**Background**

A rental firm hires out robotics sets to schools and clubs. It needs a small tracked robot chassis: a powered base on two tracks, on which pupils mount their own battery, controller and experiments. Sets come back knocked, dusty and with broken running gear, and must go out again within a day.

**Goals**

- Carry 6 kg, centred on a flat top surface of at least 115 x 135 mm.
- With that load, climb a 10° ramp at 0.2 m/s or more, and turn on the spot for a few seconds at a time.
- Pass over cable covers 12 mm high without touching the body, and meet a 30 mm step with the tracks, not the body.
- Report the distance driven on each side in steps of 5 mm or finer.
- Look like a small vehicle with an obvious front and two white lamps.
- Let the firm's workshop mend a broken track, or change a motor without taking the body frame apart, using hand tools.

**Constraints**

- 2,000 a year. Parts and assembly should cost about 70 euros a unit.
- At most 340 mm long, 260 mm wide and 140 mm high, to fit the firm's storage trays.
- At most 1.5 kg without payload, since pupils carry it.
- 9 V nominal supply. The user provides the battery, switch, fuses, motor driver and controller; the chassis brings keyed plugs to them.
- The top surface must take boards on M3 posts, a standard servo (body 40.5 x 20 mm, holes on 48 x 10 mm) and a 9 g servo (holes 28.5 mm apart). Other items are held by ties 2.5 mm wide.
- Indoor use on hard floors and short carpet, with dust and grit, at 5 to 35 °C.

# The design

**Fitting two drives and a flat top into the tray**

1. **Motors end to end, high under the deck.** Each gearmotor with its encoder cap reaches 65.5 mm inward (22 + 30.8 + 12.7). Two on one line need 131 mm, so the side plates stand 132 mm apart. With 40 mm tracks on centres 196 mm apart, the robot is 236 mm wide. Setting one motor ahead of the other would narrow the body, but the 260 mm limit doesn't ask for that, and it would need two different side plates. With the motors in line, one flat blank serves both sides.

2. **Drive the upper run, not an end of the loop.** A sprocket in the rear corner would hold more than five links. At the top it holds only about 36° of track, or 1.7 pitches. I still put it there, because the ends of the loop strike door frames, and a 6 mm stub axle takes those blows better than a 4 mm gearbox shaft. The price is deep teeth and a track that must be kept adjusted.

3. **Five free wheels a side, on fixed axles.** Three road wheels 93 mm apart give 186 mm of ground contact. The front idler sits 57.5 mm up, so a sloping run of track meets a 30 mm step. Sprung arms for the road wheels would add six pivots to wear; at under 0.4 m/s indoors I leave them out.

**Keeping 6 kg on thin sheet**

4. **A folded frame of 2 mm aluminium 5052-H32.** Two side plates carry everything. Floor, grille and bonnet tie them at the nose, and the deck ties them on top. A moulded tub would need a large tool spread over only 2,000 units a year, against the cost aim. Steel plates of this thickness would weigh about 1.2 kg, against some 0.42 kg in aluminium, and use up most of the 1.5 kg.

5. **Deck.** It spans 96 mm between the side plates' flanges. With 59 N along its middle, where the openings leave 81 mm of metal, the stress is 59 x 96 / 4 / 54 mm³ = 26 MPa, against a yield of 193 MPa.

**Enough pull to turn on the spot**

6. **Gearmotor.** At the brief's limits the robot weighs 7.5 kg, or 74 N.
   - Ramp: 74 x sin 10° = 13 N. I assume another 7 N of track losses, which makes 10 N a track, or 0.24 N m at the sprocket's 23.9 mm pitch radius.
   - Spin: the road wheels stand on average 62 mm from the middle of the contact. With friction of 0.6, each track needs 0.6 x 74 x 62 / 196 = 14 N, and 3.5 N for its losses, or 0.42 N m.
   - The bought 25 mm motor with 73:1 gearbox gives 0.29 N m rated and 0.93 N m stalled at 9 V. Ramps are within its rating; spins are for short spells.
   - Speed at the rated torque: 17 x 8.8 mm x 100 / 60 = 0.25 m/s.

7. **Sprocket.** Two toothed discs stand 17 mm apart on three posts. A turned hub locks on the motor's flat with two set screws. A stall pulls 0.93 / 0.0239 = 39 N. The sprocket has no outer support, so the shaft sees 39 x 28 / 5.2 mm³ = 210 MPa where its flat begins.

**A track that can be mended**

8. **Links, not a rubber belt.** A belt grips better, but one tear scraps it. Each track is 77 acetal links on steel pins, and a broken link is changed by pushing out two pins, at the front, where the track runs clear of the side plate. Guide horns run between the wheels' discs.

9. **Tension.** The rear axle sits in a slot with 6 mm of travel, which takes up 6 x (0.94 + 0.70) = 9.8 mm of track, more than one 8.8 mm link.

10. **Wheels and axles.** A wheel is two equal discs on the same 17 mm posts as the sprocket, each with a small flanged ball bearing. In a stall the track bends 114° round an idler and loads it with 2 x 39 x sin 57° = 65 N. At the axle's foot, 28.5 mm away, that makes 1.85 N m, or about 145 MPa on the metal round the thread's mouth. To keep the foot closed, the screw must press as hard again, so its edge sees 290 MPa, over the 240 MPa or so at which annealed 303 yields. The axle needs harder, cold-drawn bar, and its screw a torque still to be worked out.

**Leads and motor changes**

11. Each motor has 18 AWG leads and a 7 A plug, for its 4.5 A stall. Encoders and lamps have 26 AWG leads. All run through a clip on the side plate, with a loop behind it, to plugs stowed under the deck, just behind its large opening.

12. The motor's boss sits in a slot that lets it slide back 26 mm, past its 25 mm twin. It is 80 mm long with its shaft, so with deck, track and sprocket off it lifts out between flanges 96 mm apart.

**How each piece is made**

- Side plates, floor, grille, bonnet, deck: laser cut, bent where needed, anodised. The deck's screw holes are countersunk before anodising, and its load marks lasered after it. No press tools at 2,000 sets.
- Wheel discs, 40,000 a year: stamped, with the bearing seat reamed.
- Sprocket discs, 4,000 of each: laser cut.
- Axles and hubs: turned, with flats milled.
- Links, 308,000 a year: injection moulded, with side slides for the pin holes.
- Pins: cut from wire, pointed at one end and knurled at the other.
- Bought: gearmotors, bearings, posts, lamps, plugs, clips, screws.

**Order of assembly**

1. Press the nuts into floor, grille and bonnet; fit the lamps.
2. Screw axles and motors to the open side plates, where a straight driver reaches.
3. Close the frame with screws from outside.
4. Slide on the sprockets and tighten their set screws.
5. Slide both halves of each wheel on its axle before tightening the outer screws, so that the axle lines up the bearings.
6. Close the tracks and set the tension.
7. Stow the plugs and screw down the deck.

**Check against the brief**

- 6 kg payload: deck met at 26 MPa; frame to be tested. Nothing ties the side plates below the deck behind the floor. I estimate about 170 MPa at the nose in a reverse stall, close to the 193 MPa yield, and 227 MPa on a 12 V pack, over it. The side plates need a doubler round the front idler, which isn't in the model yet.
- Top surface: met. The deck measures 132 x 150 mm and is flat over its full width, as its M3 screws are countersunk, with heads 1.65 mm deep in the 2 mm sheet. Heads standing 1 mm proud would leave 110 mm between them, 5 mm too little. Board holes (3.2 mm), slots for the 2.5 mm ties (3 mm) and both servo openings (41 x 21 and 23 x 13 mm, with screw holes as asked): met. The large opening's lead notch is 2 x 5 mm, for a flat lead, and leaves 1.3 mm of metal beside two of its screw holes; a notch of 3 x 10 mm would run into them.
- Ramp at 0.2 m/s: to be tested, for track losses and for the grip of acetal on smooth floors.
- Turning on the spot: to be tested for motor heat, as it exceeds the rated torque.
- 12 mm cable covers: met, 15.5 mm under the side plates.
- 30 mm step: met; up to that height the tracks lead the body by 12 mm or more at both ends.
- Distance steps: met, 2 mm even at one pulse a motor turn (149.6 / 73).
- Vehicle look and lamps: met, with bonnet, grille and two white LED lamps in front.
- Track and motor repair: met. Two pins free a link, and a motor leaves while side plates, floor, grille and bonnet stay joined. Return within a day is still to be timed.
- Size: met, 302 x 236 x 124 mm of 340 x 260 x 140 mm.
- Mass: met. The pieces add up to about 1.3 kg, under the 1.5 kg allowed but over my own budget of 1.16 kg.
- 9 V supply and keyed plugs: met, with 9 V motors, 9 to 12 V lamps and JST plugs.
- Dust, grit and 5 to 35 °C: to be tested. The wheel bearings have shields, but the gearboxes have no seals.
- Cost: not costed; quotes have yet to be set against the 70 euros. One sheet thickness, one blank for both side plates, one wheel disc and bought drives serve it.
- Other weak spots: the track pulls on the motor's shaft about 30 mm outside the gearbox's bush, whose wear is to be tested. The motor's maker must be asked for the shaft's steel and permitted side load. The tracks run unguarded and can pinch with 39 N, or about 52 N on a 12 V pack. Guarding is missed: before release each needs a screwed-on guard that keeps a child-size test finger out of the wheels and sprocket, within the 12 mm a side and 0.2 kg that the brief leaves. It has to close the 10 mm gap between side plate and track, and to cover wheels that reach down to 5 mm above the floor without striking a 12 mm cable cover. That shape is still to be worked out, and the model printed below has no guards. The tracks stand 4 mm above the deck, so wide loads need posts. The deck's middle is only 46 mm ahead of the last road wheel, so a load set far back can tip the robot. An arrow lasered at each side edge of the deck therefore shows the middle of its length, with the words "6 kg, centred here"; the model doesn't draw these marks. Before release the robot must be tip-tested on the ramp with 6 kg there. A servo in the deck's large opening blocks the way of the plugs, which must then leave by the open rear.

design.py (build123d, millimetres) builds the pieces and their assembly, and ends with product, the parts list, where each made piece names the folder of its shop programs. Its other words: bodies: what moves as one, the first standing still; joins: how the copies of a body hold; joints: a tree, each at 0 in the pose drawn; loops: pins that close a linkage; couples: gears, screws, belts and cables; rolls: how it runs on the floor; cables: drawn only; order: each copy with the way it comes from, and how far; show: about six seconds of the product at work; along: threaded on before the wire is fixed; carries: the load of its use; yearly: how many are made in a year; spec: the ratings, loads, sizes and flows of such a product; drives: what moves each axis; tools: tool points with their payload. Part 1 of 2:

FILE: design.py
"""Tracked robot chassis: a car-shaped sheet aluminium body on two link tracks."""
import functools
import math

from build123d import *

# x runs to the robot's left and y to its rear, from the first road wheel. Pairs of sizes are (y, z) on the side plates.

# Sheet and frame
SHEET = 2
BEND_R = 2
INNER = 66  # centre line to the inner face of a side plate
OUTER = INNER + SHEET
FLAT = INNER - SHEET - BEND_R  # half the flat width of floor, bonnet and grille
M3_CLEAR = 3.4
M4_CLEAR = 4.5
CLINCH_HOLE, CLINCH_SHANK, CLINCH_D, CLINCH_H = 4.2, 0.9, 6.3, 1.5  # self-clinching M3 nuts inside the nose, pressed into the cross plates after anodising
BOARD_HOLE = 3.2  # for the M3 posts of the buyer's boards
FLANGE_BOARD_HOLE = 3.8  # under a board hole; wide enough for the scatter of the bend
SLOT_W = 3

# Axles
ROAD_Z = 24
ROAD_PITCH = 93
ROAD_WHEELS = [(k * ROAD_PITCH, ROAD_Z) for k in range(3)]
FRONT_IDLER = (-28, 57.5)
REAR_IDLER = (224, 62.3)
SPROCKET = (125.5, 96.5)
WHEELS = {"front idler": FRONT_IDLER, "road wheel 1": ROAD_WHEELS[0], "road wheel 2": ROAD_WHEELS[1], "road wheel 3": ROAD_WHEELS[2], "rear idler": REAR_IDLER}
SIDES = {"left": 1, "right": -1}
WHEEL_TURNS = {1: (55, 13, 10, 60, 0), -1: (0, -20, 40, 80, 20)}
TRACK_X = 98

# Side plate
ROOF_Z = 117.5  # top of the flange that carries the deck
ROOF_FRONT, ROOF_REAR = 66, 214
ROOF_EDGE_X = 48
LOBE_R = 8.5
ARCH_Z, ARCH_END_Z, ARCH_END_Y = 29, 20.5, 7
NOSE = [(-23, 66), (-1.5, 89.5), (49, 89.5), (77, 109)]  # foot of the grille, bonnet line, windscreen
NOSE_R = 5  # at the foot of the grille and the head of the windscreen
SPOILER = [(213, 109.5), (184, 107)]
TAIL, TAIL_R = (257, 56), 8
WINDOWS = [
    [(33, 71.5), (39, 54), (107, 54), (102, 71.5)],
    [(118, 71.5), (124, 54), (165, 54), (169, 61), (164, 68.5)],
    [(68, 95), (86, 95), (108, 109), (88, 109)],
]
WINDOW_R = 2
AXLE_SLOT_Z, AXLE_SLOT = 37, (13, 7)
SPARE_HOLES = [(118, 42), (99, 91), (112, 89), (111, 104), (134, 77), (142, 77), (150, 77), (200, 50), (212, 43)]
BOSS_HOLE, MOTOR_SLIDE = 7.4, 26  # a motor slides back past its twin and comes out with the frame standing
TENSION_TRAVEL = 6  # the rear axle's slot takes up more than one link of track

# Deck; its pattern is given from its middle
DECK_Y = 140
DECK_W, DECK_L, DECK_R = 132, 150, 3
DECK_SCREW_X, DECK_SCREW_Y = 58, (-62, -32, 32, 62)
DECK_EDGE_HOLES = [(53.5, 39), (53.5, 55)]  # they go on through the side plates' flanges
DECK_CORNER_HOLES = [(39.5, 39), (39.5, 55), (34.5, 32), (34.5, 62)]
DECK_HOLES = [(-45, 20.5), (30, 26)]
DECK_SMALL_HOLES, DECK_SMALL_D = [(-27.5, 44), (-15, 45), (15.5, 56.5), (-27.5, 65), (-24.5, 22.5)], 2.5
DECK_CROSS_SLOTS = [(5.5, -50, 81), (5.5, -4, 81), (32, -18.5, 20), (-3.5, 52.5, 29), (-25.5, 70, 41), (25.5, 70, 41)]  # x, y, length
DECK_LONG_SLOTS, DECK_LONG_L = [(-41, -7.5), (-33, -18.5), (-0.5, -18.5), (14.5, -18.5), (18.5, -38.5), (-27.5, 32.5), (-0.5, 32.5), (19, 32.5)], 13
SERVO_Y, SERVO_OPENING, SERVO_HOLES = 11, (41, 21), (48, 10)  # standard servo, 40.5 x 20 with holes on 48 x 10
SERVO_NOTCH = (2, 5)  # for a servo's flat lead; it clears the screw holes at that end
MICRO_AT, MICRO_OPENING, MICRO_HOLES, MICRO_D = (-8.5, -37.5), (23, 13), 28.5, 2  # 9 g micro servo

# Bonnet
BONNET_Z = 88.5
BONNET_FRONT, BONNET_REAR, BONNET_CORNER = -5.5, 60.5, 5
BONNET_FLANGE, BONNET_FLANGE_H, BONNET_RAKE = (1, 55), 15, 8
BONNET_SCREWS, BONNET_SCREW_DROP = (18, 46), 10
BONNET_SLOTS = [(-42, 0, 34), (0, 0, 37), (42, 0, 34), (-31, 12.5, 46), (31, 12.5, 46), (-31, 45, 46), (31, 45, 46)]

# Floor
FLOOR_Z = 37  # underside
FLOOR_FRONT, FLOOR_REAR, FLOOR_CORNER = -14, 48, 5
FLOOR_FLANGE, FLOOR_FLANGE_H, FLOOR_RAKE = (-8, 42), 12.5, 7
FLOOR_SCREWS, FLOOR_SCREW_RISE = (4, 30), 7.5
FLOOR_SLOTS = [(x, y, 47) for x in (-28.5, 28.5) for y in (-5, 37)]
FLOOR_HOLE_X, FLOOR_HOLE_Y, FLOOR_HOLE_D = 50, 16, 12

# Grille; heights run up its slope from the line of the lamps
GRILLE_AT, GRILLE_SLOPE = (-13.7, 74.7), 47
GRILLE_TOP, GRILLE_BOTTOM = 13, -14
GRILLE_BROW, GRILLE_BROW_X = 15.5, (35, 40)
GRILLE_TIP, GRILLE_TIP_X = -21, 47
GRILLE_SLOTS, GRILLE_SLOT_W = [(0, -7.3, 76), (0, 0, 86), (0, 7.3, 76)], 3.2
GRILLE_FLANGE_H, GRILLE_RAKE = 15, 10
GRILLE_SCREWS, GRILLE_SCREW_DROP = (-1.5, 7), 10
FLANGE_R = 2

# Lamp: eagle-eye LED unit
LAMP_X = 51.5
LAMP_D, LAMP_H, LAMP_LENS_D = 14, 6, 12
LAMP_SEAT = 2  # height of the lens's seat
LED_BOARD_D, LED_BOARD_T, LED_D, LED_H = 11, 0.8, 4, 0.4
LAMP_BORE, LAMP_POTTING = 5, 2  # the leads leave by the hollow stem
LAMP_STEM_D, LAMP_STEM_L, LAMP_HOLE = 10, 14, 10.3  # M10 x 1
LAMP_WASHER = (17, 10.2, 1)
LAMP_NUT_AF, LAMP_NUT_H = 14, 3

# Wheel
WHEEL_D = 38
WHEEL_POST_R = 8
WHEEL_SLOT = (11.5, 5, 56)  # radius, width, degrees between the centres of its ends
POST_L, POST_AF, POST_HOLE = 17, 4.7, 3.2
DISC_IN = TRACK_X - POST_L / 2 - SHEET  # inboard face of the inner disc
DISC_OUT = TRACK_X + POST_L / 2 + SHEET
BEARING_BORE, BEARING_D, BEARING_W = 4, 7, 2.5  # MF74ZZ
BEARING_FLANGE_D, BEARING_FLANGE_W, BEARING_RING_D = 8.2, 0.6, 5
BEARING_SEAT, BEARING_LEAD_IN = 6.99, 7.5  # light press for the outer ring, which its flange and the axle keep in
AXLE_WASHER = (15, 4.3, 1.5)
AXLE_D = 6
AXLE_X = OUTER + AXLE_WASHER[2]
AXLE_SHOULDER = DISC_IN - BEARING_FLANGE_W - AXLE_X
AXLE_END_PLAY = 0.4  # outlasts the tolerances of a post and two sheets
AXLE_L = DISC_OUT + BEARING_FLANGE_W + AXLE_END_PLAY - AXLE_X
AXLE_JOURNAL = 3.99  # slides in the bearings' inner rings
AXLE_STEP_D, AXLE_STEP_L = 4.9, 0.6  # bears on the inner ring only
AXLE_CHAMFER, AXLE_FOOT_CHAMFER = 0.3, 0.1  # the foot keeps its face, which carries the wheel's overhang
AXLE_FLATS, AXLE_FLATS_AT, AXLE_FLATS_L = 5, 9.5, 5  # a spanner holds the axle against its M4 screw here, under the track's edge
AXLE_M4, AXLE_M2 = (9, 12), (5.5, 7.5)  # depth of thread and of drill
TAP_DRILL = {2: 1.6, 3: 2.5, 4: 3.3}
TAP_MOUTH = 0.4  # a 60 degree centre hole opens each thread by this much
PITCH = {2: 0.4, 3: 0.5, 4: 0.7}

# The tracks run open, with no guard at wheels or sprockets; a stalled motor pulls its track with 39 N
# Track link: x across, y from the bar's pin to the next, z away from the wheels
LINKS = 77
LINK_PITCH, LINK_W = 8.8, 40
KNUCKLE_R, KNUCKLE_GAP = 1.7, 0.25
BAR_KNUCKLES = [(2.9, 6.6), (12.4, 16)]  # spans across, each side of the middle
PIN_KNUCKLES = [(0, 2.7), (6.8, 12.2), (16.2, 19.3)]
BAR_H = ROAD_Z - WHEEL_D / 2 - KNUCKLE_R
BAR_SECTION = [(0, 0), (2.9, 0), (2.2, BAR_H), (-0.5, BAR_H), (-1.2, 1.2)]
BAR_GROOVE, BAR_GROOVE_SKEW = (0.6, 0.3), 25  # a fine vee across the bar ahead of each rib but the outermost
LINK_WINDOW_X, LINK_WINDOW_W = (POST_L + SHEET) / 2, 3
LINK_WINDOW_Y = 1.8  # the window goes on up through the back of the bar, so a tooth bears on the knuckle alone
RIBS, RIB_W, RIB_H = [(2.7, 1.9), (6.4, 7.3), (11.7, 12.1), (15.2, 16.3)], 0.85, (2.6, 0.5)  # x at the bar and at the far end
HORN_X, HORN_H, HORN_ROOT, HORN_TIP = 6.9, 4.8, (1.8, 4.2), (1.1, 1.6)
PIN_D, PIN_POINT, PIN_SINK = 1.4, 0.2, 0.2  # both ends lie inside the knuckles
PIN_L = 2 * (PIN_KNUCKLES[-1][1] - PIN_SINK)
PIN_SEAT, PIN_RUN = 1.45, 1.6  # holes that grip the knurl, and holes that turn on the pin
PIN_KNURL_D, PIN_KNURL_L = 1.48, 2.8  # mean size: it stretches the acetal by 2%, and its crests, 0.04 higher, bite in; push a pin out from its plain end
PIN_PROFILE = [(0, 0), (PIN_KNURL_D / 2, 0), (PIN_KNURL_D / 2, PIN_POINT - PIN_KNURL_L), (PIN_D / 2, -PIN_KNURL_L),
               (PIN_D / 2, PIN_POINT - PIN_L), (PIN_D / 2 - PIN_POINT, -PIN_L), (0, -PIN_L)]
PIN_HOLES = [((PIN_RUN - PIN_D) / 2, PIN_RUN), (LINK_PITCH, PIN_SEAT)]  # the running hole is set in by its play, so a taut track keeps its pitch

# Sprocket and hub
TEETH = 17
PITCH_R = LINK_PITCH / (2 * math.sin(math.pi / TEETH))
ROOT_R, TIP_R = 22.2, 26.7  # the teeth pass through the links' windows, to just under the bars' tops
TOOTH_ROOT_W, TOOTH_TIP_W = 4.5, 2  # flanks of 15 degrees hold a stalled motor on two teeth, and still shed the knuckles
TOOTH_ROOT_R, TOOTH_TIP_R = 1.5, 0.9
SPROCKET_POST_R = 10
SPROCKET_SLOT = (14, 7, 40)
SPROCKET_TURN = 90  # a gap and a post stand on top
HUB_D, HUB_CLEAR = 12, 12.3
HUB_X = OUTER + 1.5
HUB_L = DISC_OUT - SHEET - HUB_X
HUB_BORE, HUB_BORE_L, HUB_DRILL, HUB_DRILL_L = 4.02, 12, 3.8, 13.5  # for the motor's 4 mm D shaft
HUB_SET_SCREWS = (3.5, 8.5)
HUB_M4 = (9, 12)
HUB_CHAMFER = 0.4
SPIGOT_D, SPIGOT_AF, SPIGOT_L, SPIGOT_PLAY = 7.5, 6, 1.8, 0.25  # two flats drive the outer disc

# Gearmotor, 25 mm class; its face lies on z = 0 and its shaft points to +z
GEARBOX_D, GEARBOX_L, GEARBOX_WALL = 25, 22, 1
GEARBOX_FRONT, GEARBOX_BASE, GEARBOX_SEAM = 4, 3, 0.4
TIE_D, TIE_HEAD_D, TIE_HEAD_H, TIE_SINK = 2.5, 4.2, 2, 0.3  # the two long screws
MOTOR_HOLES, MOTOR_THREAD = 17, 3.8  # two M3 holes
BOSS_D, BOSS_H = 7, 2.5
SHAFT_D, SHAFT_FLAT, SHAFT_L, SHAFT_FLAT_L = 4, 3.5, 14.5, 10.5
CAN_D, CAN_L, CAN_WALL, CAN_END = 24.4, 30.8, 0.8, 2
CAN_BACK = -GEARBOX_L - CAN_L
CAP_L, CAP_WALL = 12.7, 1
MODULE, PINION, GEAR, CLUSTERS = 0.35, 13, 24, 6  # seven stages of 24:13 give 73:1
GEAR_CENTRES = MODULE * (PINION + GEAR) / 2
GEAR_PINS, GEAR_PIN_D, GEAR_SPACER_D = (60, 120), 2, 3
GEAR_W, GEAR_GAP = (0.8, 0.8, 0.8, 1.1, 1.8, 3, 5), 0.2  # the stages widen with their torque, from the motor to the output shaft
GEAR_Z = [GEARBOX_BASE - GEARBOX_L + GEAR_GAP + sum(w + GEAR_GAP for w in GEAR_W[:k]) for k in range(CLUSTERS + 1)]
JOURNAL_D, JOURNAL_BOSS_D, PARTITION = 2.5, 3.6, 3  # the output shaft's inner end runs in a partition of the sleeve
ROTOR_SHAFT_D, ARMATURE_D, ARMATURE_L, ARMATURE_Z = 2, 16, 15, -GEARBOX_L - 20.5
FIELD_GAP, FIELD_ARC = 0.4, 130
WINDING_D, WINDING_END, WINDING_SLOT = 12, 2.5, (7, 1.6)
COMMUTATOR_D, BRUSH = 5, (5, 2, 3)
TERMINALS, TERMINAL = 18.3, (0.5, 2, 4)
HALL_R, HALL = 8.4, (1.5, 4, 6)
CAP_CLIP = (1, 3, 6)
BUSH_PLAY = 0.04  # on the diameter, in every bush and gear
ENCODER_BOARD_Z, ENCODER_BOARD_T = CAN_BACK - 1.5, 1.2
ENCODER_MAGNET_D, ENCODER_MAGNET_H, ENCODER_MAGNET_Z = 14, 3, CAN_BACK - 4.5
SOCKET, SOCKET_Y, SOCKET_Z = (7, 4.5, 10.5), 12, ENCODER_BOARD_Z - 5.25  # JST PH, four poles for the encoder alone
PLUG, PLUG_REACH, PLUG_GRIP = (7, 2.9, 9), 4.5, 0.04
POLE_PITCH = 2
POWER_LEAD_Z, POWER_LEAD_HOLE = CAN_BACK - 3.8, 2  # the motor's own two leads are soldered on its terminals and leave the cap downward

# Leads
POWER_CORE_D, SIGNAL_CORE_D = 1.8, 1  # 18 and 26 AWG
JST_VH, JST_XH = (3.96, 3.9, 6.5, 13.5), (2.5, 4.8, 4.1, 7.5)  # pitch, rim, thickness and length of the housings for the buyer's boards
CLIP_L, CLIP_W, CLIP_T, CLIP_GAP = 10, 12, 1, 1.85
CLIP_LEAD = CLIP_T + CLIP_GAP / 2  # height of a lead in its clip
MOTOR_CLIP = (172, 85)  # on each side plate
LAMP_CLIP = (56, 32)  # x, y under the bonnet
LAMP_LEAD_TURN = (10, 66)
LEAD_UNDER_Z, LEAD_BEND = 76, 8  # where leads pass under the motors, and their radius there
ENCODER_LEAD_TURN, POWER_LEAD_TURN = (32, 147, 100), (44, 149, 81)  # where they cross to the side plate
LEAD_LOOP_Y = 228  # each lead has a loop behind its clip, which lets its plug come 65 mm out of the deck's large opening
LEAD_PLUG_Y, LEAD_PLUG_Z = 176, 98  # the plugs are stowed under the deck, just behind that opening
LEAD_PLUG_X = {"Lamp plug": 5, "Drive plug": 15, "Signal plug": 27}

# Screws; those of hubs, motors, axles, posts, frame and deck go in with medium threadlocker
SOCKET_HEADS = {3: (5.5, 3, 2.5), 4: (7, 4, 3)}  # ISO 4762: head across, head height, key
WAFER_HEAD = (6, 1)
SUNK_HEAD, SINK_D = (5.5, 1.65), 6.3  # countersunk M3 of 90 degrees, flush with the deck
NUT_AF, NUT_H = 5.5, 2.4  # ISO 4032 M3
M2_WASHER, M4_WASHER = (5, 2.2, 0.3), (9, 4.3, 0.8)
SET_SCREW_L = 4

UP = (Align.CENTER, Align.CENTER, Align.MIN)
DOWN = (Align.CENTER, Align.CENTER, Align.MAX)


def polar(radius, degrees, centre=(0, 0)):
    return centre[0] + radius * math.cos(math.radians(degrees)), centre[1] + radius * math.sin(math.radians(degrees))


def bearing_to(a, b):
    return math.degrees(math.atan2(b[1] - a[1], b[0] - a[0]))


def corners(sketch, *points):
    """The sketch's corners nearest to the points."""
    return [sketch.vertices().sort_by_distance((*p, 0))[0] for p in points]


def cut_slots(slots, width=SLOT_W):
    """Cuts slots (x, y, length) along x out of the open sketch."""
    for x, y, length in slots:
        with Locations((x, y)):
            SlotOverall(length, width, mode=Mode.SUBTRACT)


def bend_section(x, y, quarter):
    """The section of a right-angle bend about (x, y), in the quarter (signs of x and y) given."""
    with BuildSketch(mode=Mode.PRIVATE) as section:
        with Locations((x, y)):
            Circle(BEND_R + SHEET)
            Circle(BEND_R, mode=Mode.SUBTRACT)
            Rectangle(2 * (BEND_R + SHEET), 2 * (BEND_R + SHEET), align=tuple(Align.MIN if q > 0 else Align.MAX for q in quarter), mode=Mode.INTERSECT)
    return section.sketch


# Body plates

GRILLE_PLANE = Plane((0, *GRILLE_AT), x_dir=(1, 0, 0), z_dir=(0, *polar(1, GRILLE_SLOPE + 90)))
WALL_TOP = ROOF_Z - SHEET - BEND_R  # where the side plate's bend begins
FRAME_SCREWS = [
    *[(y, FLOOR_Z + FLOOR_SCREW_RISE) for y in FLOOR_SCREWS],
    *[tuple(GRILLE_PLANE.from_local_coords((0, v, -GRILLE_SCREW_DROP)))[1:] for v in GRILLE_SCREWS],
    *[(y, BONNET_Z - BONNET_SCREW_DROP) for y in BONNET_SCREWS],
]
DECK_SCREWS = [(side * DECK_SCREW_X, DECK_Y + y) for side in SIDES.values() for y in DECK_SCREW_Y]


def side_wall():
    """The upright part of a side plate."""
    first, last = ROAD_WHEELS[0], ROAD_WHEELS[-1]
    chin = bearing_to(FRONT_IDLER, first) - 90
    heel = bearing_to(last, TAIL) - math.degrees(math.acos(LOBE_R / math.dist(last, TAIL)))
    with BuildSketch(mode=Mode.PRIVATE) as wall:
        with BuildLine():
            Polyline(polar(LOBE_R, heel, last), TAIL, *SPOILER[::-1], (ROOF_REAR, WALL_TOP), (ROOF_FRONT, WALL_TOP), *NOSE[::-1],
                     polar(LOBE_R, 90, FRONT_IDLER), polar(LOBE_R, chin, FRONT_IDLER), polar(LOBE_R, chin, first), (first[0] + ARCH_END_Y, ARCH_END_Z))
            for y, _ in ROAD_WHEELS[:-1]:
                end = (y + ROAD_PITCH - ARCH_END_Y, ARCH_END_Z)
                ThreePointArc((y + ARCH_END_Y, ARCH_END_Z), (y + ROAD_PITCH / 2, ARCH_Z), end)
                Line(end, polar(LOBE_R, heel, last) if y + ROAD_PITCH == last[0] else (y + ROAD_PITCH + ARCH_END_Y, ARCH_END_Z))
        make_face()
        with Locations(FRONT_IDLER, *ROAD_WHEELS):
            Circle(LOBE_R)
        fillet(corners(wall, TAIL), TAIL_R)
        fillet(corners(wall, NOSE[0], NOSE[-1]), NOSE_R)
        fillet(corners(wall, *NOSE[1:-1], *SPOILER), WINDOW_R)
        for window in WINDOWS:
            with BuildSketch(mode=Mode.SUBTRACT) as opening:
                Polygon(*window, align=None)
                fillet(opening.vertices(), WINDOW_R)
        cut_slots([(y, AXLE_SLOT_Z, AXLE_SLOT[0]) for y, _ in ROAD_WHEELS], AXLE_SLOT[1])
        with Locations(FRONT_IDLER, *ROAD_WHEELS):
            Circle(M4_CLEAR / 2, mode=Mode.SUBTRACT)
        cut_slots([(*REAR_IDLER, TENSION_TRAVEL + M4_CLEAR)], M4_CLEAR)
        cut_slots([(SPROCKET[0] + MOTOR_SLIDE / 2, SPROCKET[1], MOTOR_SLIDE + BOSS_HOLE)], BOSS_HOLE)
        with Locations(SPROCKET):  # face of a 25 mm gearmotor
            with GridLocations(0, MOTOR_HOLES, 1, 2):
                Circle(M3_CLEAR / 2, mode=Mode.SUBTRACT)
        with Locations(*FRAME_SCREWS, *SPARE_HOLES):
            Circle(M3_CLEAR / 2, mode=Mode.SUBTRACT)
    return wall.sketch


def roof_flange():
    """The flat of a side plate's top flange, from the end of its bend."""
    with BuildSketch(mode=Mode.PRIVATE) as flange:
        with Locations((ROOF_FRONT, 0)):
            Rectangle(ROOF_REAR - ROOF_FRONT, INNER - BEND_R - ROOF_EDGE_X, align=Align.MIN)
        fillet(flange.vertices().group_by(Axis.Y)[-1], FLANGE_R)
        with Locations(*[(DECK_Y + y, INNER - BEND_R - DECK_SCREW_X) for y in DECK_SCREW_Y]):
            Circle(M3_CLEAR / 2, mode=Mode.SUBTRACT)
        for x, y in DECK_EDGE_HOLES:
            with Locations((DECK_Y, INNER - BEND_R - x)):
                with GridLocations(2 * y, 0, 2, 1):
                    Circle(FLANGE_BOARD_HOLE / 2, mode=Mode.SUBTRACT)
    return flange.sketch


def make_left_side_plate():
    with BuildPart() as plate:
        extrude(side_wall(), SHEET, dir=(0, 0, 1))
        extrude(Plane.YZ.offset(ROOF_FRONT) * bend_section(WALL_TOP, -BEND_R, (1, 1)), ROOF_REAR - ROOF_FRONT, dir=(1, 0, 0))
        extrude(Plane((0, ROOF_Z, -BEND_R), x_dir=(1, 0, 0), z_dir=(0, 1, 0)) * roof_flange(), SHEET, dir=(0, -1, 0))
    return plate.part


def make_right_side_plate():
    left = make_left_side_plate()
    with BuildPart() as plate:
        mirror(left, Plane.XY)
    return plate.part


def deck_face():
    with BuildSketch(mode=Mode.PRIVATE) as face:
        RectangleRounded(DECK_W, DECK_L, DECK_R)
        for x, y in DECK_EDGE_HOLES + DECK_CORNER_HOLES:
            with GridLocations(2 * x, 2 * y, 2, 2):
                Circle(BOARD_HOLE / 2, mode=Mode.SUBTRACT)
        with Locations(*DECK_HOLES):
            Circle(BOARD_HOLE / 2, mode=Mode.SUBTRACT)
        with Locations(*DECK_SMALL_HOLES):
            Circle(DECK_SMALL_D / 2, mode=Mode.SUBTRACT)
        cut_slots(DECK_CROSS_SLOTS)
        with Locations(*DECK_LONG_SLOTS):
            SlotOverall(DECK_LONG_L, SLOT_W, rotation=90, mode=Mode.SUBTRACT)
        with Locations((0, SERVO_Y)):
            RectangleRounded(*SERVO_OPENING, SHEET / 2, mode=Mode.SUBTRACT)
            with Locations((-SERVO_OPENING[0] / 2, 0)):
                Rectangle(2 * SERVO_NOTCH[0], SERVO_NOTCH[1], mode=Mode.SUBTRACT)
            with GridLocations(*SERVO_HOLES, 2, 2):
                Circle(BOARD_HOLE / 2, mode=Mode.SUBTRACT)
        with Locations(MICRO_AT):
            RectangleRounded(*MICRO_OPENING, SHEET / 2, mode=Mode.SUBTRACT)
            with GridLocations(MICRO_HOLES, 0, 2, 1):
                Circle(MICRO_D / 2, mode=Mode.SUBTRACT)
    return face.sketch


def make_deck():
    with BuildPart() as deck:
        extrude(deck_face(), SHEET)
        with Locations(*[(x, y - DECK_Y, SHEET) for x, y in DECK_SCREWS]):
            CounterSinkHole(M3_CLEAR / 2, SINK_D / 2, counter_sink_angle=90)
    return deck.part


def cross_flange(span, height, screws, drop, rake=0):
    """The flat of a cross plate's flange: x from the end of its bend; height and drop count from the plate's outer face."""
    reach = height - SHEET - BEND_R
    with BuildSketch(mode=Mode.PRIVATE) as flange:
        Polygon((0, span[0]), (reach, span[0] + rake), (reach, span[1]), (0, span[1]), align=None)
        fillet(flange.vertices().group_by(Axis.X)[-1], FLANGE_R)
        if screws:
            with Locations(*[(drop - SHEET - BEND_R, y) for y in screws]):
                Circle(CLINCH_HOLE / 2, mode=Mode.SUBTRACT)
    return flange.sketch


def channel(face, flange, way):
    """A cross plate with its outer face on z = 0, and both ends bent up (way 1) or down (-1) to lie against the side plates."""
    box = flange.bounding_box()
    with BuildPart() as plate:
        extrude(Plane.XZ.offset(-box.min.Y) * bend_section(FLAT, way * (SHEET + BEND_R), (1, -way)), box.size.Y, dir=(0, 1, 0))
        extrude(Plane((INNER, 0, way * (SHEET + BEND_R)), x_dir=(0, 0, way), z_dir=(-way, 0, 0)) * flange, SHEET, dir=(-1, 0, 0))
        mirror(about=Plane.YZ)
        extrude(face, SHEET, dir=(0, 0, way))
    return plate.part


def clipped_panel(front, rear, span, corner):
    """The flat of floor or bonnet: full width along the flanges, with clipped corners beyond them."""
    half = [(FLAT - corner, front), (FLAT, span[0]), (FLAT, span[1]), (FLAT - corner, rear)]
    with BuildSketch(mode=Mode.PRIVATE) as panel:
        Polygon(*half, *[(-x, y) for x, y in half[::-1]], align=None)
        fillet(panel.vertices().group_by(Axis.Y)[0] + panel.vertices().group_by(Axis.Y)[-1], corner)
    return panel.sketch


def bonnet_face():
    with BuildSketch(mode=Mode.PRIVATE) as face:
        add(clipped_panel(BONNET_FRONT, BONNET_REAR, BONNET_FLANGE, BONNET_CORNER))
        cut_slots(BONNET_SLOTS)
    return face.sketch


def bonnet_flange():
    return cross_flange(BONNET_FLANGE, BONNET_FLANGE_H, BONNET_SCREWS, BONNET_SCREW_DROP, BONNET_RAKE)


def make_bonnet():
    return channel(bonnet_face(), bonnet_flange(), -1)


def floor_face():
    with BuildSketch(mode=Mode.PRIVATE) as face:
        add(clipped_panel(FLOOR_FRONT, FLOOR_REAR, FLOOR_FLANGE, FLOOR_CORNER))
        cut_slots(FLOOR_SLOTS)
        with Locations((-FLOOR_HOLE_X, FLOOR_HOLE_Y), (FLOOR_HOLE_X, FLOOR_HOLE_Y)):
            Circle(FLOOR_HOLE_D / 2, mode=Mode.SUBTRACT)
    return face.sketch


def floor_flange(screws=FLOOR_SCREWS):
    return cross_flange(FLOOR_FLANGE, FLOOR_FLANGE_H, screws, FLOOR_SCREW_RISE, FLOOR_RAKE)


def make_floor():
    return channel(floor_face(), floor_flange(), 1)


def grille_face():
    half = [(GRILLE_TIP_X, GRILLE_BOTTOM), (FLAT, GRILLE_BOTTOM), (FLAT, GRILLE_TOP), (GRILLE_BROW_X[1], GRILLE_TOP), (GRILLE_BROW_X[0], GRILLE_BROW)]
    with BuildSketch(mode=Mode.PRIVATE) as face:
        Polygon((0, GRILLE_TIP), *half, *[(-x, y) for x, y in half[::-1]], align=None)
        fillet(face.vertices().filter_by(lambda v: abs(v.X) < FLAT - 1), 2 * FLANGE_R)
        cut_slots(GRILLE_SLOTS, GRILLE_SLOT_W)
        with GridLocations(2 * LAMP_X, 0, 2, 1):
            Circle(LAMP_HOLE / 2, mode=Mode.SUBTRACT)
    return face.sketch


def grille_flange():
    return cross_flange((GRILLE_BOTTOM, GRILLE_TOP), GRILLE_FLANGE_H, GRILLE_SCREWS, GRILLE_SCREW_DROP, GRILLE_RAKE)


def make_grille():
    return channel(grille_face(), grille_flange(), -1)


# Wheels and sprockets

def cut_spokes(post_r, slot):
    """Cuts three post holes, and three curved slots between them, out of the open sketch."""
    radius, width, span = slot
    with PolarLocations(post_r, 3):
        Circle(POST_HOLE / 2, mode=Mode.SUBTRACT)
    with PolarLocations(0, 3, 60):
        SlotArc(Edge.make_circle(radius, start_angle=-span / 2, end_angle=span / 2), width, mode=Mode.SUBTRACT)


def make_wheel_disc():
    with BuildPart() as disc:
        with BuildSketch():
            Circle(WHEEL_D / 2)
            cut_spokes(WHEEL_POST_R, WHEEL_SLOT)
        extrude(amount=SHEET)
        with Locations((0, 0, SHEET)):
            CounterSinkHole(BEARING_SEAT / 2, BEARING_LEAD_IN / 2, counter_sink_angle=90)
    return disc.part


def tapped_hole(plane, size, depths):
    """Cuts a blind thread, at its major diameter, with its tap drill and centre hole into the open part, along the plane's z."""
    thread, drill = depths
    r, mouth = TAP_DRILL[size] / 2, (size + TAP_MOUTH) / 2
    with Locations(plane):
        Cone(mouth, 0, mouth / math.tan(math.radians(30)), align=UP, mode=Mode.SUBTRACT)
        Cylinder(size / 2, thread, align=UP, mode=Mode.SUBTRACT)
        Cylinder(r, drill, align=UP, mode=Mode.SUBTRACT)
    with Locations(plane.offset(drill)):
        Cone(r, 0, r / math.tan(math.radians(59)), align=UP, mode=Mode.SUBTRACT)


def make_axle():
    with BuildPart() as axle:
        Cylinder(AXLE_D / 2, AXLE_SHOULDER - AXLE_STEP_L, align=UP)
        chamfer(axle.edges().group_by(Axis.Z)[0], AXLE_FOOT_CHAMFER)
        chamfer(axle.edges().group_by(Axis.Z)[-1], AXLE_CHAMFER)
        Cylinder(AXLE_STEP_D / 2, AXLE_SHOULDER, align=UP)
        Cylinder(AXLE_JOURNAL / 2, AXLE_L, align=UP)
        chamfer(axle.edges().group_by(Axis.Z)[-1], AXLE_CHAMFER)
        with Locations((0, 0, AXLE_FLATS_AT)):
            with GridLocations(0, AXLE_FLATS + AXLE_D, 1, 2):
                Box(AXLE_D, AXLE_D, AXLE_FLATS_L, align=UP, mode=Mode.SUBTRACT)
        tapped_hole(Plane.XY, 4, AXLE_M4)
        tapped_hole(Plane((0, 0, AXLE_L), z_dir=(0, 0, -1)), 2, AXLE_M2)
    return axle.part


def sprocket_face(outer):
    """A toothed disc with a gap on +x. The outer one sits on the hub's spigot; the hub passes through the inner one."""
    root = math.sqrt(ROOT_R**2 - (TOOTH_ROOT_W / 2) ** 2)
    with BuildSketch(mode=Mode.PRIVATE) as face:
        Circle(ROOT_R)
        with PolarLocations(0, TEETH, 180 / TEETH):
            Polygon((0, 0), (root, -TOOTH_ROOT_W / 2), (TIP_R, -TOOTH_TIP_W / 2), (TIP_R, TOOTH_TIP_W / 2), (root, TOOTH_ROOT_W / 2), align=None)
        fillet(face.vertices().filter_by(lambda v: math.hypot(v.X, v.Y) < PITCH_R), TOOTH_ROOT_R)
        fillet(face.vertices().filter_by(lambda v: math.hypot(v.X, v.Y) > PITCH_R), TOOTH_TIP_R)
        cut_spokes(SPROCKET_POST_R, SPROCKET_SLOT)
        if outer:
            with BuildSketch(mode=Mode.SUBTRACT):
                Circle((SPIGOT_D + SPIGOT_PLAY) / 2)
                Rectangle(SPIGOT_AF + SPIGOT_PLAY, HUB_D, mode=Mode.INTERSECT)
        else:
            Circle(HUB_CLEAR / 2, mode=Mode.SUBTRACT)
    return face.sketch


def make_outer_sprocket():
    with BuildPart() as disc:
        extrude(sprocket_face(True), SHEET)
    return disc.part


def make_inner_sprocket():
    with BuildPart() as disc:
        extrude(sprocket_face(False), SHEET)
    return disc.part


def make_hub():
    with BuildPart() as hub:
        Cylinder(HUB_D / 2, HUB_L, align=UP)
        chamfer(hub.edges().filter_by(GeomType.CIRCLE), HUB_CHAMFER)
        with BuildSketch(Plane.XY.offset(HUB_L)):
            Circle(SPIGOT_D / 2)
            Rectangle(SPIGOT_AF, HUB_D, mode=Mode.INTERSECT)
        extrude(amount=SPIGOT_L)
        with BuildSketch(Plane.XZ):  # reamed bore with its lead-in, and the drill's end beyond
            r, drill = HUB_BORE / 2, HUB_DRILL / 2
            Polygon((0, 0), (r + HUB_CHAMFER, 0), (r, HUB_CHAMFER), (r, HUB_BORE_L), (drill, HUB_BORE_L), (drill, HUB_DRILL_L),
                    (0, HUB_DRILL_L + drill / math.tan(math.radians(59))), align=None)
        revolve(axis=Axis.Z, mode=Mode.SUBTRACT)
        tapped_hole(Plane((0, 0, HUB_L + SPIGOT_L), z_dir=(0, 0, -1)), 4, HUB_M4)
        with Locations(*[Plane((0, 0, z), z_dir=(1, 0, 0)) for z in HUB_SET_SCREWS]):
            Cylinder(3 / 2, HUB_D, align=UP, mode=Mode.SUBTRACT)  # M3
    return hub.part


# Track

def make_track_link():
    """Half a link is built and mirrored. The bar bridges the knuckles of the link before; sprocket teeth enter between the knuckles."""
    clear = KNUCKLE_R + KNUCKLE_GAP
    web_end = LINK_PITCH - clear
    with BuildPart() as link:
        with BuildSketch(Plane.YZ):  # bar
            Polygon(*BAR_SECTION, align=None)
        extrude(amount=BAR_KNUCKLES[-1][1])
        with Locations((0, clear, 0)):  # room for the knuckles of the link before
            Box(LINK_W, LINK_PITCH, 2 * clear, align=(Align.MIN, Align.MAX, Align.CENTER), mode=Mode.SUBTRACT)
        with Locations((0, LINK_PITCH / 2, 0)):  # web, with a wing at its edge
            Box(LINK_W / 2, web_end - clear, KNUCKLE_R, align=(Align.MIN, Align.CENTER, Align.MAX))
        for start, end in BAR_KNUCKLES:
            with BuildSketch(Plane.YZ.offset(start)):
                Polygon(*BAR_SECTION, align=None)
                Circle(KNUCKLE_R)
                Rectangle(clear, KNUCKLE_R, align=(Align.MIN, Align.MAX))
            extrude(amount=end - start)
        for start, end in PIN_KNUCKLES:  # necks of the far knuckles
            with Locations((start, web_end, 0)):
                Box(end - start, clear, KNUCKLE_R, align=(Align.MIN, Align.MIN, Align.MAX))
        with Locations((LINK_WINDOW_X, 0, clear)):  # window
            Box(LINK_WINDOW_W, LINK_PITCH, 2 * clear, align=(Align.CENTER, Align.MIN, Align.MAX), mode=Mode.SUBTRACT)
        with Locations((LINK_WINDOW_X, LINK_WINDOW_Y, 0)):
            Box(LINK_WINDOW_W, LINK_PITCH, BAR_H, align=(Align.CENTER, Align.MIN, Align.MIN), mode=Mode.SUBTRACT)
        for start, end in PIN_KNUCKLES:
            with Locations(Plane((start, LINK_PITCH, 0), x_dir=(0, 0, -1), z_dir=(1, 0, 0))):
                Cylinder(KNUCKLE_R, end - start, align=UP)
        for xs in RIBS:
            for x, y, height in zip(xs, (BAR_SECTION[2][0], web_end - KNUCKLE_GAP), RIB_H):
                with BuildSketch(Plane.XZ.offset(-y)):
                    with Locations((x, 0)):
                        Rectangle(RIB_W, height, align=(Align.CENTER, Align.MIN))
            loft(ruled=True)
        for x, _ in RIBS[:-1]:
            with BuildSketch(Plane((x, BAR_SECTION[2][0], BAR_H), x_dir=(*polar(1, -BAR_GROOVE_SKEW), 0), z_dir=(*polar(1, 270 - BAR_GROOVE_SKEW), 0))):
                Polygon((-BAR_GROOVE[0], BAR_GROOVE[1]), (0, -BAR_GROOVE[1]), BAR_GROOVE, align=None)
            extrude(amount=LINK_PITCH / 2, both=True, mode=Mode.SUBTRACT)
        for z, size in ((KNUCKLE_R, HORN_ROOT), (KNUCKLE_R + HORN_H, HORN_TIP)):  # guide horn, between the wheel's discs
            with BuildSketch(Plane.XY.offset(-z)):
                with Locations((HORN_X, LINK_PITCH / 2)):
                    Rectangle(*size)
        loft(ruled=True)
        for y, d in PIN_HOLES:
            with Locations((0, y, 0)):
                Cylinder(d / 2, LINK_W, rotation=(0, 90, 0), mode=Mode.SUBTRACT)
        mirror(about=Plane.YZ)
    return link.part


def make_track_pin():
    with BuildPart() as pin:
        with BuildSketch(Plane.XZ):
            Polygon(*PIN_PROFILE, align=None)
        revolve(axis=Axis.Z)
    return pin.part


def pin_line(sag, turn, step=0.2):
    """Fine points on the line of the track's pins, from a gap of the sprocket that is turned so far past its top, forward and round. The upper run hangs by sag."""
    wheels = [(SPROCKET, PITCH_R), *[(at, WHEEL_D / 2 + KNUCKLE_R) for at in WHEELS.values()], (SPROCKET, PITCH_R)]
    angle, points = SPROCKET_TURN + turn, []
    for k, ((a, ra), (b, rb)) in enumerate(zip(wheels, wheels[1:])):
        leave = bearing_to(a, b) - 90 + math.degrees(math.asin((ra - rb) / math.dist(a, b)))
        wrap = (leave - angle + 1) % 360 - 1
        count = round(math.radians(wrap) * ra / step)
        points += [polar(ra, angle + wrap * i / count, a) for i in range(count)]
        p, q = polar(ra, leave, a), polar(rb, leave, b)
        count = round(math.dist(p, q) / step)
        for t in (i / count for i in range(count)):
            hang = sag * math.sin(math.pi * t) ** 2 * (k == 0)
            points.append(polar(-hang, leave, (p[0] + t * (q[0] - p[0]), p[1] + t * (q[1] - p[1]))))
        angle = leave
    return points + [polar(PITCH_R, angle + i / 2, SPROCKET) for i in range(180)]


def step_off(sag, turn):
    """Pins one pitch apart along the line."""
    line = pin_line(sag, turn)
    pins = line[:1]
    for p, q in zip(line, line[1:]):
        near, far = math.dist(p, pins[-1]), math.dist(q, pins[-1])
        if far >= LINK_PITCH:
            t = (LINK_PITCH - near) / (far - near)
            pins.append((p[0] + t * (q[0] - p[0]), p[1] + t * (q[1] - p[1])))
    return pins[:LINKS + 1]


@functools.cache
def track_pins(turn=0):
    """The pins of the closed track: the upper run sags until the last link meets the first."""
    low, high = 0, 15
    for _ in range(24):
        sag = (low + high) / 2
        pins = step_off(sag, turn)
        low, high = (sag, high) if pins[-1][0] < pins[0][0] else (low, sag)
    return pins


# Gearmotor with encoder, bought as one unit

def gear_face(teeth, backlash=0.02):
    """Involute teeth, one of them on +x."""
    pitch = MODULE * teeth / 2
    base, tip, root = pitch * math.cos(math.radians(20)), pitch + 0.9 * MODULE, pitch - 1.25 * MODULE
    involute = lambda r: math.tan(a := math.acos(min(base / r, 1))) - a
    half = lambda r: math.degrees((math.pi * MODULE / 2 - backlash) / (2 * pitch) + involute(pitch) - involute(r))
    flank = [polar(r, -half(r)) for r in (root - 0.1, base, pitch, tip)]
    with BuildSketch(mode=Mode.PRIVATE) as face:
        Circle(root)
        with PolarLocations(0, teeth):
            Polygon(*flank, *[(x, -y) for x, y in flank[::-1]], align=None)
    return face.sketch


def make_gearbox():
    """Front plate, sleeve with its partition, and base, with the two gear pins and the two long screws that tie them."""
    with BuildPart() as case:
        Cylinder(GEARBOX_D / 2, GEARBOX_L, align=DOWN)
        for z in (GEARBOX_FRONT, GEARBOX_L - GEARBOX_BASE):  # seams
            with BuildSketch(Plane.XZ):
                with Locations((GEARBOX_D / 2, -z)):
                    Rectangle(GEARBOX_SEAM, GEARBOX_SEAM)
            revolve(axis=Axis.Z, mode=Mode.SUBTRACT)
        room = GEARBOX_L - GEARBOX_FRONT - GEARBOX_BASE
        with Locations((0, 0, -GEARBOX_FRONT)):
            Cylinder(GEARBOX_D / 2 - GEARBOX_WALL, room, align=DOWN, mode=Mode.SUBTRACT)
            with Locations(*[polar(GEAR_CENTRES, a) for a in GEAR_PINS]):
                Cylinder(GEAR_PIN_D / 2, room, align=DOWN)
            with Locations(polar(GEAR_CENTRES, GEAR_PINS[0])):
                Cylinder(GEAR_SPACER_D / 2, GEAR_W[-1] + GEAR_GAP + 0.1, align=DOWN)
            with GridLocations(MOTOR_HOLES, 0, 2, 1):
                Cylinder(TIE_D / 2, room, align=DOWN)
        with Locations((*polar(GEAR_CENTRES, GEAR_PINS[1]), GEARBOX_BASE - GEARBOX_L)):
            Cylinder(GEAR_SPACER_D / 2, GEAR_W[0] + GEAR_GAP + 0.1, align=UP)
        with GridLocations(MOTOR_HOLES, 0, 2, 1):  # heads of the long screws, sunk in the face
            Cylinder(TIE_HEAD_D / 2 + TIE_SINK, TIE_HEAD_H, align=DOWN, mode=Mode.SUBTRACT)
            with Locations((0, 0, -TIE_SINK)):
                Cylinder(TIE_HEAD_D / 2, TIE_HEAD_H, align=DOWN)
        with GridLocations(0, MOTOR_HOLES, 1, 2):
            Cylinder(3 / 2, MOTOR_THREAD, align=DOWN, mode=Mode.SUBTRACT)  # M3
        Hole(BOSS_D / 2)
        with BuildSketch(Plane.XY.offset(GEAR_Z[-1] - GEAR_GAP)):  # partition, across the half that the clusters leave free
            Circle((GEARBOX_D - GEARBOX_WALL) / 2)
            Rectangle(GEARBOX_D, GEARBOX_D, align=(Align.CENTER, Align.MAX), mode=Mode.INTERSECT)
            Circle(JOURNAL_BOSS_D / 2)
            Circle((JOURNAL_D + BUSH_PLAY) / 2, mode=Mode.SUBTRACT)
        extrude(amount=-PARTITION)
    return case.part


def make_output_bush():
    with BuildPart() as bush:
        with Locations((0, 0, BOSS_H)):
            Cylinder(BOSS_D / 2, BOSS_H + GEARBOX_FRONT, align=DOWN)
        chamfer(bush.edges().group_by(Axis.Z)[-1], 0.3)
        Hole((SHAFT_D + BUSH_PLAY) / 2)
    return bush.part


def make_output_shaft():
    """With the last gear, the journal behind it, and a retaining ring that leaves 0.2 of end play. The flat faces +x."""
    gear_z = GEAR_Z[-1]
    with BuildPart() as shaft:
        with Locations((0, 0, SHAFT_L)):
            Cylinder(SHAFT_D / 2, SHAFT_L - gear_z, align=DOWN)
        chamfer(shaft.edges().group_by(Axis.Z)[-1], 0.3)
        with Locations((SHAFT_FLAT - SHAFT_D / 2, 0, SHAFT_L)):
            Box(SHAFT_D, SHAFT_D, SHAFT_FLAT_L, align=(Align.MIN, Align.CENTER, Align.MAX), mode=Mode.SUBTRACT)
        with Locations((0, 0, BOSS_H + 0.1)):
            Cylinder(BOSS_D / 2 - 0.5, 0.5, align=UP)
        extrude(Plane.XY.offset(gear_z) * gear_face(GEAR), GEAR_W[-1] + GEAR_GAP)
        with Locations((0, 0, gear_z)):
            Cylinder(JOURNAL_D / 2, GEAR_GAP + PARTITION, align=DOWN)
    return shaft.part


def make_cluster_gear(stage):
    """The wheel of that stage, and the pinion of the next."""
    with BuildPart() as cluster:
        extrude(gear_face(GEAR), GEAR_W[stage])
        extrude(gear_face(PINION), GEAR_W[stage] + GEAR_W[stage + 1] + 2 * GEAR_GAP - 0.1)
        Hole((GEAR_PIN_D + BUSH_PLAY) / 2)
    return cluster.part


def make_motor_can():
    """The can with its two bushes, and the brushes in its end."""
    with BuildPart() as can:
        with Locations((0, 0, -GEARBOX_L)):
            Cylinder(CAN_D / 2, CAN_L, align=DOWN)
            chamfer(can.edges().group_by(Axis.Z)[-1], 0.5)
            Cylinder(BOSS_D / 2, 2, align=UP)
        with Locations((0, 0, CAN_BACK + CAN_END)):
            Cylinder(CAN_D / 2 - CAN_WALL, CAN_L - 2 * CAN_END, align=UP, mode=Mode.SUBTRACT)
            with PolarLocations((COMMUTATOR_D + BRUSH[0]) / 2 + 0.1, 2):
                Box(*BRUSH, align=UP)
            Hole((ROTOR_SHAFT_D + BUSH_PLAY) / 2)
    return can.part


def make_field_magnet():
    with BuildPart() as magnet:
        with BuildSketch(Plane.XZ):
            with Locations((ARMATURE_D / 2 + FIELD_GAP, ARMATURE_Z)):
                Rectangle((CAN_D - ARMATURE_D) / 2 - CAN_WALL - FIELD_GAP, ARMATURE_L, align=Align.MIN)
        revolve(axis=Axis.Z, revolution_arc=FIELD_ARC)
    return magnet.part


def make_motor_rotor():
    """Shaft, pinion, wound three-pole armature and commutator."""
    with BuildPart() as rotor:
        with BuildSketch(Plane.XY.offset(ARMATURE_Z)):
            Circle(ARMATURE_D / 2)
            with PolarLocations(ARMATURE_D / 2, 3):
                Rectangle(*WINDING_SLOT, mode=Mode.SUBTRACT)
        extrude(amount=ARMATURE_L)
        with Locations((0, 0, ARMATURE_Z - WINDING_END)):
            Cylinder(WINDING_D / 2, ARMATURE_L + 2 * WINDING_END, align=UP)
        with Locations((0, 0, CAN_BACK + CAN_END + 0.1)):
            Cylinder(COMMUTATOR_D / 2, CAN_L - 2 * CAN_END - 0.2, align=UP)
        with Locations((0, 0, GEAR_Z[0])):
            Cylinder(ROTOR_SHAFT_D / 2, GEAR_Z[0] - ENCODER_MAGNET_Z + ENCODER_MAGNET_H, align=DOWN)
        extrude(Plane.XY.offset(GEAR_Z[0] - 0.5) * gear_face(PINION), GEAR_W[0] + 0.5)
    return rotor.part


def make_encoder_magnet():
    with BuildPart() as magnet:
        with Locations((0, 0, ENCODER_MAGNET_Z)):
            Cylinder(ENCODER_MAGNET_D / 2, ENCODER_MAGNET_H, align=DOWN)
            Hole(ROTOR_SHAFT_D / 2)
    return magnet.part


def make_encoder_board():
    """Soldered on the motor's two terminals; two Hall sensors stand a quarter turn apart beside the magnet."""
    with BuildPart() as board:
        with Locations((0, 0, ENCODER_BOARD_Z)):
            Cylinder(CAN_D / 2 - CAP_WALL - 0.2, ENCODER_BOARD_T, align=DOWN)
            with PolarLocations(HALL_R, 2, 225, 180):
                Box(*HALL, align=DOWN)
        with Locations((0, 0, CAN_BACK)):
            with GridLocations(TERMINALS, 0, 2, 1):
                Box(*TERMINAL, align=DOWN)
        with Locations((0, SOCKET_Y - SOCKET[1] / 2, ENCODER_BOARD_Z)):
            Box(*SOCKET, align=(Align.CENTER, Align.MIN, Align.MAX), mode=Mode.SUBTRACT)
        with Locations((0, 0, ENCODER_BOARD_Z)):
            Hole(ROTOR_SHAFT_D)
    return board.part


def make_encoder_socket():
    with BuildPart() as socket:
        with Locations((0, SOCKET_Y, SOCKET_Z)):
            Box(*SOCKET)
            Box(PLUG[0], PLUG[1] - PLUG_GRIP, PLUG[2] - PLUG_GRIP, mode=Mode.SUBTRACT)
    return socket.part


def make_encoder_cap():
    with BuildPart() as cap:
        with Locations((0, 0, CAN_BACK)):
            Cylinder(GEARBOX_D / 2, CAP_L, align=DOWN)
            fillet(cap.edges().group_by(Axis.Z)[0], CAP_WALL)
            Cylinder(CAN_D / 2 - CAP_WALL, CAP_L - CAP_WALL, align=DOWN, mode=Mode.SUBTRACT)
            with PolarLocations(CAN_D / 2, 2):  # clips that hold it on the can
                Box(*CAP_CLIP, align=(Align.MIN, Align.CENTER, Align.CENTER))
        with Locations((0, SOCKET_Y, SOCKET_Z)):
            Box(*SOCKET, mode=Mode.SUBTRACT)
            Box(GEARBOX_D, *PLUG[1:], mode=Mode.SUBTRACT)
        with Locations(*[Plane((x, 0, POWER_LEAD_Z), z_dir=(0, -1, 0)) for x in (-TERMINALS / 2, TERMINALS / 2)]):
            Cylinder(POWER_LEAD_HOLE / 2, GEARBOX_D / 2, align=UP, mode=Mode.SUBTRACT)
    return cap.part


def gear_places():
    """Where the six clusters stand in the gearbox, from the motor's end, and how the rotor is turned, with all teeth in mesh."""
    at, turn, places = (0, 0), SPROCKET_TURN, []
    for k in reversed(range(-1, CLUSTERS)):
        pin = polar(GEAR_CENTRES, GEAR_PINS[k % 2]) if k >= 0 else (0, 0)
        line = bearing_to(at, pin)
        at, turn = pin, (line + 180 + 180 / PINION - (turn - line) * GEAR / PINION) % 360
        places.insert(0, Pos(*at, GEAR_Z[k] if k >= 0 else 0) * Rot(0, 0, turn))
    return places[1:], places[0]


# Other bought parts

def make_motor_plug():
    with BuildPart() as plug:
        Box(*PLUG)
    return plug.part

def make_lead_plug(poles, series):
    """The cores enter at z = 0."""
    pitch, rim, thickness, length = series
    with BuildPart() as plug:
        Box((poles - 1) * pitch + rim, thickness, length, align=UP)
        with Locations((0, thickness / 2, 0)):  # keys
            with GridLocations((poles - 1) * pitch, 0, 2, 1):
                Box(0.8, 1.4, length, align=UP)
        with Locations((0, 0, length)):
            with GridLocations(pitch, 0, poles, 1):
                Box(0.4 * pitch, 0.4 * pitch, length / 2, align=DOWN, mode=Mode.SUBTRACT)
    return plug.part


def make_lead_clip():
    """It sticks on z = 0; the lead runs along x and enters from -y."""
    with BuildPart() as clip:
        Box(CLIP_L, CLIP_W, 2 * CLIP_T + CLIP_GAP, align=UP)
        with Locations((0, -CLIP_T, CLIP_T)):
            Box(CLIP_L, CLIP_W, CLIP_GAP, align=UP, mode=Mode.SUBTRACT)
        fillet(clip.edges().filter_by(Axis.X).group_by(Axis.Z)[-1], CLIP_T / 2)
    return clip.part


def make_lamp_body():
    with BuildPart() as lamp:
        Cylinder(LAMP_D / 2, LAMP_H, align=UP)
        chamfer(lamp.edges().group_by(Axis.Z)[-1], 0.3)
        Cylinder(LAMP_STEM_D / 2, LAMP_STEM_L, align=DOWN)
        with Locations((0, 0, LAMP_SEAT)):
            Cylinder(LAMP_LENS_D / 2, LAMP_H, align=UP, mode=Mode.SUBTRACT)
            Cylinder(LED_BOARD_D / 2, LED_BOARD_T + LED_H, align=DOWN, mode=Mode.SUBTRACT)
        with Locations((0, 0, -LAMP_POTTING)):
            Cylinder(LAMP_BORE / 2, LAMP_STEM_L, align=DOWN, mode=Mode.SUBTRACT)
    return lamp.part


def make_lamp_led():
    with BuildPart() as led:
        with Locations((0, 0, LAMP_SEAT - LED_H)):
            Cylinder(LED_BOARD_D / 2, LED_BOARD_T, align=DOWN)
            Cylinder(LED_D / 2, LED_H, align=UP)
    return led.part


def make_lamp_lens():
    with BuildPart() as lens:
        with BuildSketch(Plane.XZ):
            with BuildLine():
                rim = (LAMP_LENS_D / 2, LAMP_H / 2)
                Polyline((0, LAMP_H - 0.3), (0, LAMP_SEAT), (LAMP_LENS_D / 2, LAMP_SEAT), rim)
                TangentArc((0, LAMP_H - 0.3), rim, tangent=(1, 0))
            make_face()
        revolve(axis=Axis.Z)
    return lens.part


def make_bearing_inner():
    with BuildPart() as ring:
        Cylinder(BEARING_RING_D / 2, BEARING_W, align=DOWN)
        Hole(BEARING_BORE / 2)
    return ring.part


def make_bearing_outer():
    # Outer ring, flange, balls and shields as one solid, with the flange's outer face on z = 0
    with BuildPart() as ring:
        Cylinder(BEARING_D / 2, BEARING_W, align=DOWN)
        chamfer(ring.edges().group_by(Axis.Z)[0], 0.15)
        Cylinder(BEARING_FLANGE_D / 2, BEARING_FLANGE_W, align=DOWN)
        with Locations((0, 0, 0), (0, 0, -BEARING_W)):
            Cylinder(BEARING_D / 2 - 0.35, 0.4, mode=Mode.SUBTRACT)
        Hole(BEARING_RING_D / 2 + 0.03)
    return ring.part


def make_hexagon(across, height, thread):
    """A nut or a post, with turned corners, tapped through."""
    with BuildPart() as nut:
        Cylinder(0.59 * across, height, align=UP)
        chamfer(nut.edges().filter_by(GeomType.CIRCLE), 0.08 * across)
        with BuildSketch():
            RegularPolygon(across / 2, 6, major_radius=False)
        extrude(amount=height, mode=Mode.INTERSECT)
        Hole(thread / 2)
    return nut.part


def make_clinch_nut():
    with BuildPart() as nut:
        Cylinder(CLINCH_D / 2, CLINCH_H, align=UP)
        Cylinder(CLINCH_HOLE / 2, CLINCH_SHANK, align=DOWN)
        Hole(3 / 2)  # M3
    return nut.part


def make_washer(outside, bore, thickness):
    with BuildPart() as washer:
        Cylinder(outside / 2, thickness, align=UP)
        Hole(bore / 2)
    return washer.part


def make_socket_screw(size, length):
    head_d, head_h, key = SOCKET_HEADS[size]
    with BuildPart() as screw:
        Cylinder(head_d / 2, head_h, align=UP)
        chamfer(screw.edges().group_by(Axis.Z)[-1], 0.1 * size)
        Cylinder(size / 2, length, align=DOWN)
        chamfer(screw.edges().group_by(Axis.Z)[0], 0.12 * size)
        with BuildSketch(Plane.XY.offset(head_h)):
            RegularPolygon(key / 2, 6, major_radius=False)
        extrude(amount=-0.55 * head_h, mode=Mode.SUBTRACT)
    return screw.part


def make_cross_screw(size, length, head_d, head_h):
    with BuildPart() as screw:
        Cylinder(head_d / 2, head_h, align=UP)
        fillet(screw.edges().group_by(Axis.Z)[-1], head_h / 2)
        Cylinder(size / 2, length, align=DOWN)
        chamfer(screw.edges().group_by(Axis.Z)[0], 0.12 * size)
        with BuildSketch(Plane.XY.offset(head_h)):
            Rectangle(size, size / 5)
            Rectangle(size / 5, size)
        extrude(amount=-0.7 * head_h, mode=Mode.SUBTRACT)
    return screw.part


def make_countersunk_screw(size, length, head_d, head_h):
    """The top of its head lies on z = 0, and its length counts from there."""
    r, tip = size / 2, 0.12 * size
    with BuildPart() as screw:
        with BuildSketch(Plane.XZ):
            Polygon((0, 0), (head_d / 2, 0), (head_d / 2, head_d / 2 - r - head_h), (r, -head_h), (r, tip - length), (r - tip, -length), (0, -length), align=None)
        revolve(axis=Axis.Z)
        with BuildSketch():
            Rectangle(size, size / 5)
            Rectangle(size / 5, size)
        extrude(amount=-0.6 * head_h, mode=Mode.SUBTRACT)
    return screw.part


def make_set_screw():
    with BuildPart() as screw:
        Cylinder(3 / 2, SET_SCREW_L, align=DOWN)
        chamfer(screw.edges().group_by(Axis.Z)[0], 0.36)
        with BuildSketch():
            RegularPolygon(0.75, 6, major_radius=False)
        extrude(amount=-1.5, mode=Mode.SUBTRACT)
    return screw.part


# Places

FLIP = Rot(180, 0, 0)


def station(side, at, turn=0):
    """A frame on the centre plane at (y, z), whose z points out to that side and whose y points up before it is turned."""
    return Location(Plane((0, *at), x_dir=(0, side, 0), z_dir=(side, 0, 0))) * Rot(0, 0, turn)


def out(x):
    return Pos(0, 0, x)


def round_of_posts(frames, radius):
    return [frame * Rot(0, 0, a) * Pos(radius, 0, 0) for frame in frames for a in (0, 120, 240)]


def track_shape(pitches):
    """The pins of a track that has run forward by so many pitches, in the order of their links."""
    whole = round(pitches)
    pins = track_pins(round((pitches - whole) * 360 / TEETH, 6))
    return [pins[(k + whole) % LINKS] for k in range(LINKS + 1)]


def link_place(side, a, b):
    return Location(Plane((side * TRACK_X, *a), x_dir=(-1, 0, 0), z_dir=(0, *polar(1, bearing_to(a, b) - 90))))


def lead_plug_place(side, plug):
    return Location(Plane((side * LEAD_PLUG_X[plug], LEAD_PLUG_Y, LEAD_PLUG_Z), x_dir=(1, 0, 0), z_dir=(0, -1, 0)))


if __name__ == "__main__":
    sides = list(SIDES.values())
    axles = [station(side, at) for side in sides for at in WHEELS.values()]
    wheels = [station(side, at, turn) for side in sides for at, turn in zip(WHEELS.values(), WHEEL_TURNS[side])]
    sprockets = [station(side, SPROCKET, SPROCKET_TURN) for side in sides]
    motors = [station(side, SPROCKET) * out(INNER) for side in sides]
    posts = round_of_posts(wheels, WHEEL_POST_R) + round_of_posts(sprockets, SPROCKET_POST_R)
    bearing_faces = [out(DISC_IN - BEARING_FLANGE_W) * FLIP, out(DISC_OUT + BEARING_FLANGE_W)]
    lamps = [Location(GRILLE_PLANE) * Pos(side * LAMP_X, 0, 0) for side in sides]
    nose_screws = [station(side, at) * out(OUTER) for side in sides for at in FRAME_SCREWS]
    deck_screws = [Pos(x, y, ROOF_Z + SHEET) for x, y in DECK_SCREWS]
    clips = [station(side, MOTOR_CLIP) * out(INNER) for side in sides] + [Pos(side * LAMP_CLIP[0], LAMP_CLIP[1], BONNET_Z - SHEET) * Rot(0, 0, -90 * side) for side in sides]
    clusters, rotor_turn = gear_places()
    pins = track_pins()

    disc, axle, hub = make_wheel_disc(), make_axle(), make_hub()
    inner_sprocket, outer_sprocket = make_inner_sprocket(), make_outer_sprocket()
    link, pin = make_track_link(), make_track_pin()
    post, lamp_nut = make_hexagon(POST_AF, POST_L, 3), make_hexagon(LAMP_NUT_AF, LAMP_NUT_H, LAMP_STEM_D)
    frame_nut, deck_nut = make_clinch_nut(), make_hexagon(NUT_AF, NUT_H, 3)
    inner_ring, outer_ring = make_bearing_inner(), make_bearing_outer()
    axle_washer, end_washer, hub_washer, lamp_washer = (make_washer(*sizes) for sizes in (AXLE_WASHER, M2_WASHER, M4_WASHER, LAMP_WASHER))
    disc_screw, axle_screw, hub_screw = make_socket_screw(3, 8), make_socket_screw(4, 12), make_socket_screw(4, 8)
    frame_screw, motor_screw, end_screw = make_cross_screw(3, 8, *WAFER_HEAD), make_cross_screw(3, 5, *WAFER_HEAD), make_cross_screw(2, 5, 4, 1.6)
    deck_screw, set_screw, lamp_body, lamp_led, lamp_lens = make_countersunk_screw(3, 8, *SUNK_HEAD), make_set_screw(), make_lamp_body(), make_lamp_led(), make_lamp_lens()
    gearbox, bush, shaft, gears = make_gearbox(), make_output_bush(), make_output_shaft(), [make_cluster_gear(k) for k in range(CLUSTERS)]
    can, field_magnet, rotor = make_motor_can(), make_field_magnet(), make_motor_rotor()
    encoder_magnet, encoder_board, encoder_socket, encoder_cap = make_encoder_magnet(), make_encoder_board(), make_encoder_socket(), make_encoder_cap()
    motor_plug, lead_clip = make_motor_plug(), make_lead_clip()
    drive_plug, signal_plug, lamp_plug = make_lead_plug(2, JST_VH), make_lead_plug(4, JST_XH), make_lead_plug(2, JST_XH)
